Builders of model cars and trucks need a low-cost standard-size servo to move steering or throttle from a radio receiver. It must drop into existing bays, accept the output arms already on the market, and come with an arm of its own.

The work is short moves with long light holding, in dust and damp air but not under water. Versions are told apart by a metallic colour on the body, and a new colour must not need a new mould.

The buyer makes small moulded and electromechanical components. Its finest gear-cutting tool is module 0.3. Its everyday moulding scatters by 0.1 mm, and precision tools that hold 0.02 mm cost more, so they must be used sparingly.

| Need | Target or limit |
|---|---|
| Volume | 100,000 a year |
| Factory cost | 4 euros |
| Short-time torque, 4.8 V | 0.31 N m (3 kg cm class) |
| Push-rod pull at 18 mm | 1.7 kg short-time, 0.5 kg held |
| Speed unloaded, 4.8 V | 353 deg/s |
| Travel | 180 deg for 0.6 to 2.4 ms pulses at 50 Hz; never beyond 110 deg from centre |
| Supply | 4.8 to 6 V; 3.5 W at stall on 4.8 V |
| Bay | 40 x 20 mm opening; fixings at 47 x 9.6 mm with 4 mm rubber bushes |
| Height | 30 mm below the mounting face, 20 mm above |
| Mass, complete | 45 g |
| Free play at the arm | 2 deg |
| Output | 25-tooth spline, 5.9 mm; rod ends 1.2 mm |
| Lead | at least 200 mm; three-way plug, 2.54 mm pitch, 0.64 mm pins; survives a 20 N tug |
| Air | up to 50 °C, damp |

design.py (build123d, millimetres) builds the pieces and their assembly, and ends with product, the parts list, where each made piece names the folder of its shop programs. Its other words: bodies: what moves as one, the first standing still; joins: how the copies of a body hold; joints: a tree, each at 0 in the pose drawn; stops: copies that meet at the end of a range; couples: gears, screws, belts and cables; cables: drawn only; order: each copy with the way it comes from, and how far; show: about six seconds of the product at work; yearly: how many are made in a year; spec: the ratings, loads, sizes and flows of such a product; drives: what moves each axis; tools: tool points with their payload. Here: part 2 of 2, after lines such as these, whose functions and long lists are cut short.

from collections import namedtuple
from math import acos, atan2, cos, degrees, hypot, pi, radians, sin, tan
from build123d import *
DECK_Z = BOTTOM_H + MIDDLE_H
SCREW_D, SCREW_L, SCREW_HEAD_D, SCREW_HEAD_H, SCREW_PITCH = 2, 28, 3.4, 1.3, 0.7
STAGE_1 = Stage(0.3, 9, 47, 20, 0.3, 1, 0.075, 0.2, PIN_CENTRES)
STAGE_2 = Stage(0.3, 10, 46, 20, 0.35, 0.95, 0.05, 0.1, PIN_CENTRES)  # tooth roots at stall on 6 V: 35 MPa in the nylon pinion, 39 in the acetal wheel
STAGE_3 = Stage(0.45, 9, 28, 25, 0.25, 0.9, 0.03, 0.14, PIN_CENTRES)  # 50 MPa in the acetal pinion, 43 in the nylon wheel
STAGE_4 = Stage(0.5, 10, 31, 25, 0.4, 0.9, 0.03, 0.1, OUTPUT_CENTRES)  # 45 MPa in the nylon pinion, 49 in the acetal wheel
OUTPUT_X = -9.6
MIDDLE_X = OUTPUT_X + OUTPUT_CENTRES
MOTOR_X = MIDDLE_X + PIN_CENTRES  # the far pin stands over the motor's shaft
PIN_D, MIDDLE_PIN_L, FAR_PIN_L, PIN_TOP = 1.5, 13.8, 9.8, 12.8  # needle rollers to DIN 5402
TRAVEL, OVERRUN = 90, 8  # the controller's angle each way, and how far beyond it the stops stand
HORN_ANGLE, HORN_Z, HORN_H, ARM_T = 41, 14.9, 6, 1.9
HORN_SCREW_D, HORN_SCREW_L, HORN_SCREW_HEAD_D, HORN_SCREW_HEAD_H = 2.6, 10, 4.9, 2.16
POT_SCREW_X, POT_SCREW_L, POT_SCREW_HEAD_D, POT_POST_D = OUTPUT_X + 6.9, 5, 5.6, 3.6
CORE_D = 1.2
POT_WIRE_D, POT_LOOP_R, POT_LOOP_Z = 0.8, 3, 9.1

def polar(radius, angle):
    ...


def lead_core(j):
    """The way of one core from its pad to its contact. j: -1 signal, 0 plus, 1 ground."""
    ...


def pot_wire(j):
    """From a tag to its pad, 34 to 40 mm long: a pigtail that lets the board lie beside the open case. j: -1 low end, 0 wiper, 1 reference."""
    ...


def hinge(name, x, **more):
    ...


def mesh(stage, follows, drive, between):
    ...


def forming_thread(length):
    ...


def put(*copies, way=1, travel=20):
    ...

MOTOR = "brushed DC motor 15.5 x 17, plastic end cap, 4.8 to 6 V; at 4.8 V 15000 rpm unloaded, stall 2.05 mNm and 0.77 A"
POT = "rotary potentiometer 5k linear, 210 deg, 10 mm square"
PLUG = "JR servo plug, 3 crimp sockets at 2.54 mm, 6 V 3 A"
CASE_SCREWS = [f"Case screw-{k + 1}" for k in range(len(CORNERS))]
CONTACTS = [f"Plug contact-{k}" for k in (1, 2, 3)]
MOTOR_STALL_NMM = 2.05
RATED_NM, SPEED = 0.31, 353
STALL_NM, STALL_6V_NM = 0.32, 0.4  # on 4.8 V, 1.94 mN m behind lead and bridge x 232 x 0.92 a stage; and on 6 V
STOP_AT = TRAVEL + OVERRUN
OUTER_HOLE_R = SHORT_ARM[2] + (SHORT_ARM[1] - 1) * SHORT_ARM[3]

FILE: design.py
OUTER_HOLE = [OUTPUT_X + polar(OUTER_HOLE_R, HORN_ANGLE)[0], polar(OUTER_HOLE_R, HORN_ANGLE)[1], DECK_Z + HORN_Z + HORN_H - ARM_T / 2]

product = {
    "name": "Standard RC servo, 3 kg cm",
    "yearly": 100000,
    "pieces": {
        "Gear cover": {"folder": "gear_cover", "material": "PA6-GF30", "finish": "#2b2b2e plastic"},
        "Middle case": {"folder": "middle_case", "material": "PA6-GF30", "finish": "#2b2b2e plastic"},
        "Bottom cover": {"folder": "bottom_cover", "material": "PA6-GF30", "finish": "#2b2b2e plastic"},
        "Sleeve": {"folder": "sleeve", "material": "aluminium 5052-H32", "finish": "#2aa9e0 anodised aluminium"},
        "Label": {"folder": "label", "material": "PET", "finish": "#45454a plastic"},
        "Horn": {"folder": "horn", "material": "PA6-GF30", "finish": "#333336 plastic"},
        "Pinion": {"folder": "pinion", "material": "brass C360", "finish": "brass"},
        "First gear": {"folder": "first_gear", "material": "PA6", "finish": "#efe9d8 plastic"},
        "Second gear": {"folder": "second_gear", "material": "acetal (POM)", "finish": "white plastic"},
        "Third gear": {"folder": "third_gear", "material": "PA6", "finish": "#efe9d8 plastic"},
        "Output gear": {"folder": "output_gear", "material": "acetal (POM)", "finish": "white plastic"},
        "Output bush": {"folder": "output_bush", "material": "PA6", "finish": "#efe9d8 plastic"},
        "Grommet": {"folder": "grommet", "material": "rubber NBR", "finish": "black rubber"},
        "Board": {"folder": "board", "material": "FR4", "finish": "green plastic"},
        "Motor": {"bought": MOTOR, "material": "steel", "finish": "zinc steel", "grams": 15},
        "Motor rotor": {"bought": MOTOR, "material": "steel", "finish": "steel", "grams": 0.28},  # the shaft; the armature's mass is counted with the can
        "Potentiometer": {"bought": POT, "material": "PBT-GF30", "finish": "black plastic", "grams": 1},
        "Potentiometer shaft": {"bought": POT, "material": "acetal (POM)", "finish": "black plastic", "grams": 0.15},
        "Middle pin": {"bought": f"needle roller {PIN_D} x {MIDDLE_PIN_L}, hardened and ground", "material": "bearing steel 100Cr6", "finish": "steel", "grams": 0.19},
        "Far pin": {"bought": f"needle roller {PIN_D} x {FAR_PIN_L}, hardened and ground", "material": "bearing steel 100Cr6", "finish": "steel", "grams": 0.14},
        "Case screw": {"bought": f"thread-forming screw {SCREW_D} x {SCREW_L}, small pan head", "material": "steel", "finish": "zinc steel", "grams": 0.6, "threads": forming_thread(SCREW_L)},
        "Potentiometer screw": {"bought": f"thread-forming screw {SCREW_D} x {POT_SCREW_L}, washer head, blunt end", "material": "steel", "finish": "zinc steel", "grams": 0.25, "threads": forming_thread(POT_SCREW_L)},
        "Horn screw": {"bought": f"TAPPING {HORN_SCREW_D}x{HORN_SCREW_L}", "finish": "blackened steel"},
        "Plug": {"bought": PLUG, "material": "PBT-GF30", "finish": "#333336 plastic", "grams": 0.2},
        "Plug contact": {"bought": PLUG, "material": "phosphor bronze", "finish": "nickel", "grams": 0.07},
    },
    "bodies": {
        "case": ["Middle case-1"],
        "output": ["Output gear-1", "Horn-1", "Horn screw-1", "Potentiometer shaft-1"],
        "third gear": ["Third gear-1"],
        "second gear": ["Second gear-1"],
        "first gear": ["First gear-1"],
        "rotor": ["Motor rotor-1", "Pinion-1"],
    },
    "joins": [
        ["Pinion-1", "Motor rotor-1", "press"],
        ["Horn-1", "Output gear-1", "press"],
        ["Board-1", "Motor-1", "solder"],
        ["Label-1", "Gear cover-1", "glue"],  # self-adhesive
        ["Sleeve-1", "Middle case-1", "glue"],
    ],
    "joints": [
        hinge("output", OUTPUT_X, range=[-STOP_AT, STOP_AT]),
        hinge("third gear", MIDDLE_X),
        hinge("second gear", MOTOR_X),
        hinge("first gear", MIDDLE_X),
        hinge("rotor", MOTOR_X),
    ],
    "stops": [{"joint": "output", "at": end, "between": ["Output gear-1", "Gear cover-1"]} for end in (-STOP_AT, STOP_AT)],
    "couples": [
        mesh(STAGE_4, "third gear", "output", ["Third gear-1", "Output gear-1"]),
        mesh(STAGE_3, "second gear", "third gear", ["Second gear-1", "Third gear-1"]),
        mesh(STAGE_2, "first gear", "second gear", ["First gear-1", "Second gear-1"]),
        mesh(STAGE_1, "rotor", "first gear", ["Pinion-1", "First gear-1"]),
    ],
    "drives": [{"joint": "output", "by": ["Motor-1", "Motor rotor-1"], "rated": RATED_NM, "peak": STALL_NM, "speed": SPEED, "brake": False}],
    "tools": [{"on": "Horn-1", "at": OUTER_HOLE, "payload_kg": 1.7}],
    # Supply: one rail, 4.8 to 6 V from the receiver, 8 mA idle, 0.18 A running, 0.92 A at stall on 6 V, on the red and black cores (26 AWG).
    # Command: pulses of 0.6 to 2.4 ms at 50 Hz on the white core, to the servo chip U1.
    # Motor: H-bridge Q1 to Q4 (4 A), switched by U1 through the gates U2, which keep a dead time; its tags are soldered into the board.
    # Potentiometer: fed by U1's regulator, wiper to U1, on three wires. There is no brake and no stop button.
    "cables": [
        *[{"d": CORE_D, "finish": finish, "through": lead_core(j)} for j, finish in ((-1, "white plastic"), (0, "#c8283c plastic"), (1, "black plastic"))],
        *[{"d": POT_WIRE_D, "finish": finish, "through": pot_wire(j)} for j, finish in ((-1, "green plastic"), (0, "yellow plastic"), (1, "red plastic"))],
    ],
    # The grommet is threaded on the lead, the plug is crimped to it, and lead and potentiometer are wired to the board beforehand
    # The motor's tags are soldered once the board sits on its pegs; then a jig turns the potentiometer, and centre and travel are trimmed
    # The potentiometer is turned to neutral before the output gear goes on; teeth, pins and bush are greased
    "order": [
        {"put": ["Middle case-1"]},
        put("Sleeve-1", way=-1),
        {"group": "motor", "steps": [{"put": ["Motor-1", "Motor rotor-1"]}, put("Pinion-1", travel=4)]},
        put("@motor", way=-1, travel=25),
        put("Potentiometer-1", "Potentiometer shaft-1", way=-1, travel=30),
        put("Potentiometer screw-1", way=-1),
        put("Board-1", way=-1, travel=10),
        put("Grommet-1", way=-1, travel=6),
        put("Bottom cover-1", way=-1, travel=6),
        {"put": ["First gear-1"], "path": [[-0.35, 0, 0], [0, 0, 10]]},
        put("Middle pin-1", "Far pin-1"),
        put("Second gear-1"),
        put("Output gear-1"),
        put("Third gear-1"),
        put("Output bush-1"),
        put("Gear cover-1", travel=22),
        put(*CASE_SCREWS, way=-1, travel=32),
        put("Label-1", travel=10),
        put("Horn-1", travel=6),
        put("Horn screw-1", travel=12),
        put("Plug-1", *CONTACTS, travel=6),
    ],
    "show": [
        {"move": {"output": 45}, "seconds": 0.8},
        {"move": {"output": -45}, "seconds": 1.1},
        {"move": {"output": TRAVEL}, "seconds": 1.4},
        {"move": {"output": -TRAVEL}, "seconds": 1.8},
        {"move": {"output": 0}, "seconds": 1},
    ],
    "spec": {
        "grams": 39,
        "volts": 4.8,
        "watts": 3.5,
        "work": [{"drive": "rotor", "by": "motor", "out": "output", "travel": 2 * TRAVEL, "newtons": 1000 * RATED_NM, "rated": MOTOR_STALL_NMM}],
        "loads": [{"joint": "output", "newton_metres": STALL_6V_NM},
                  {"on": "Horn-1", "newtons": 1000 * STALL_6V_NM / OUTER_HOLE_R, "way": [*polar(1, HORN_ANGLE + 90), 0], "at": OUTER_HOLE}],
    },
}
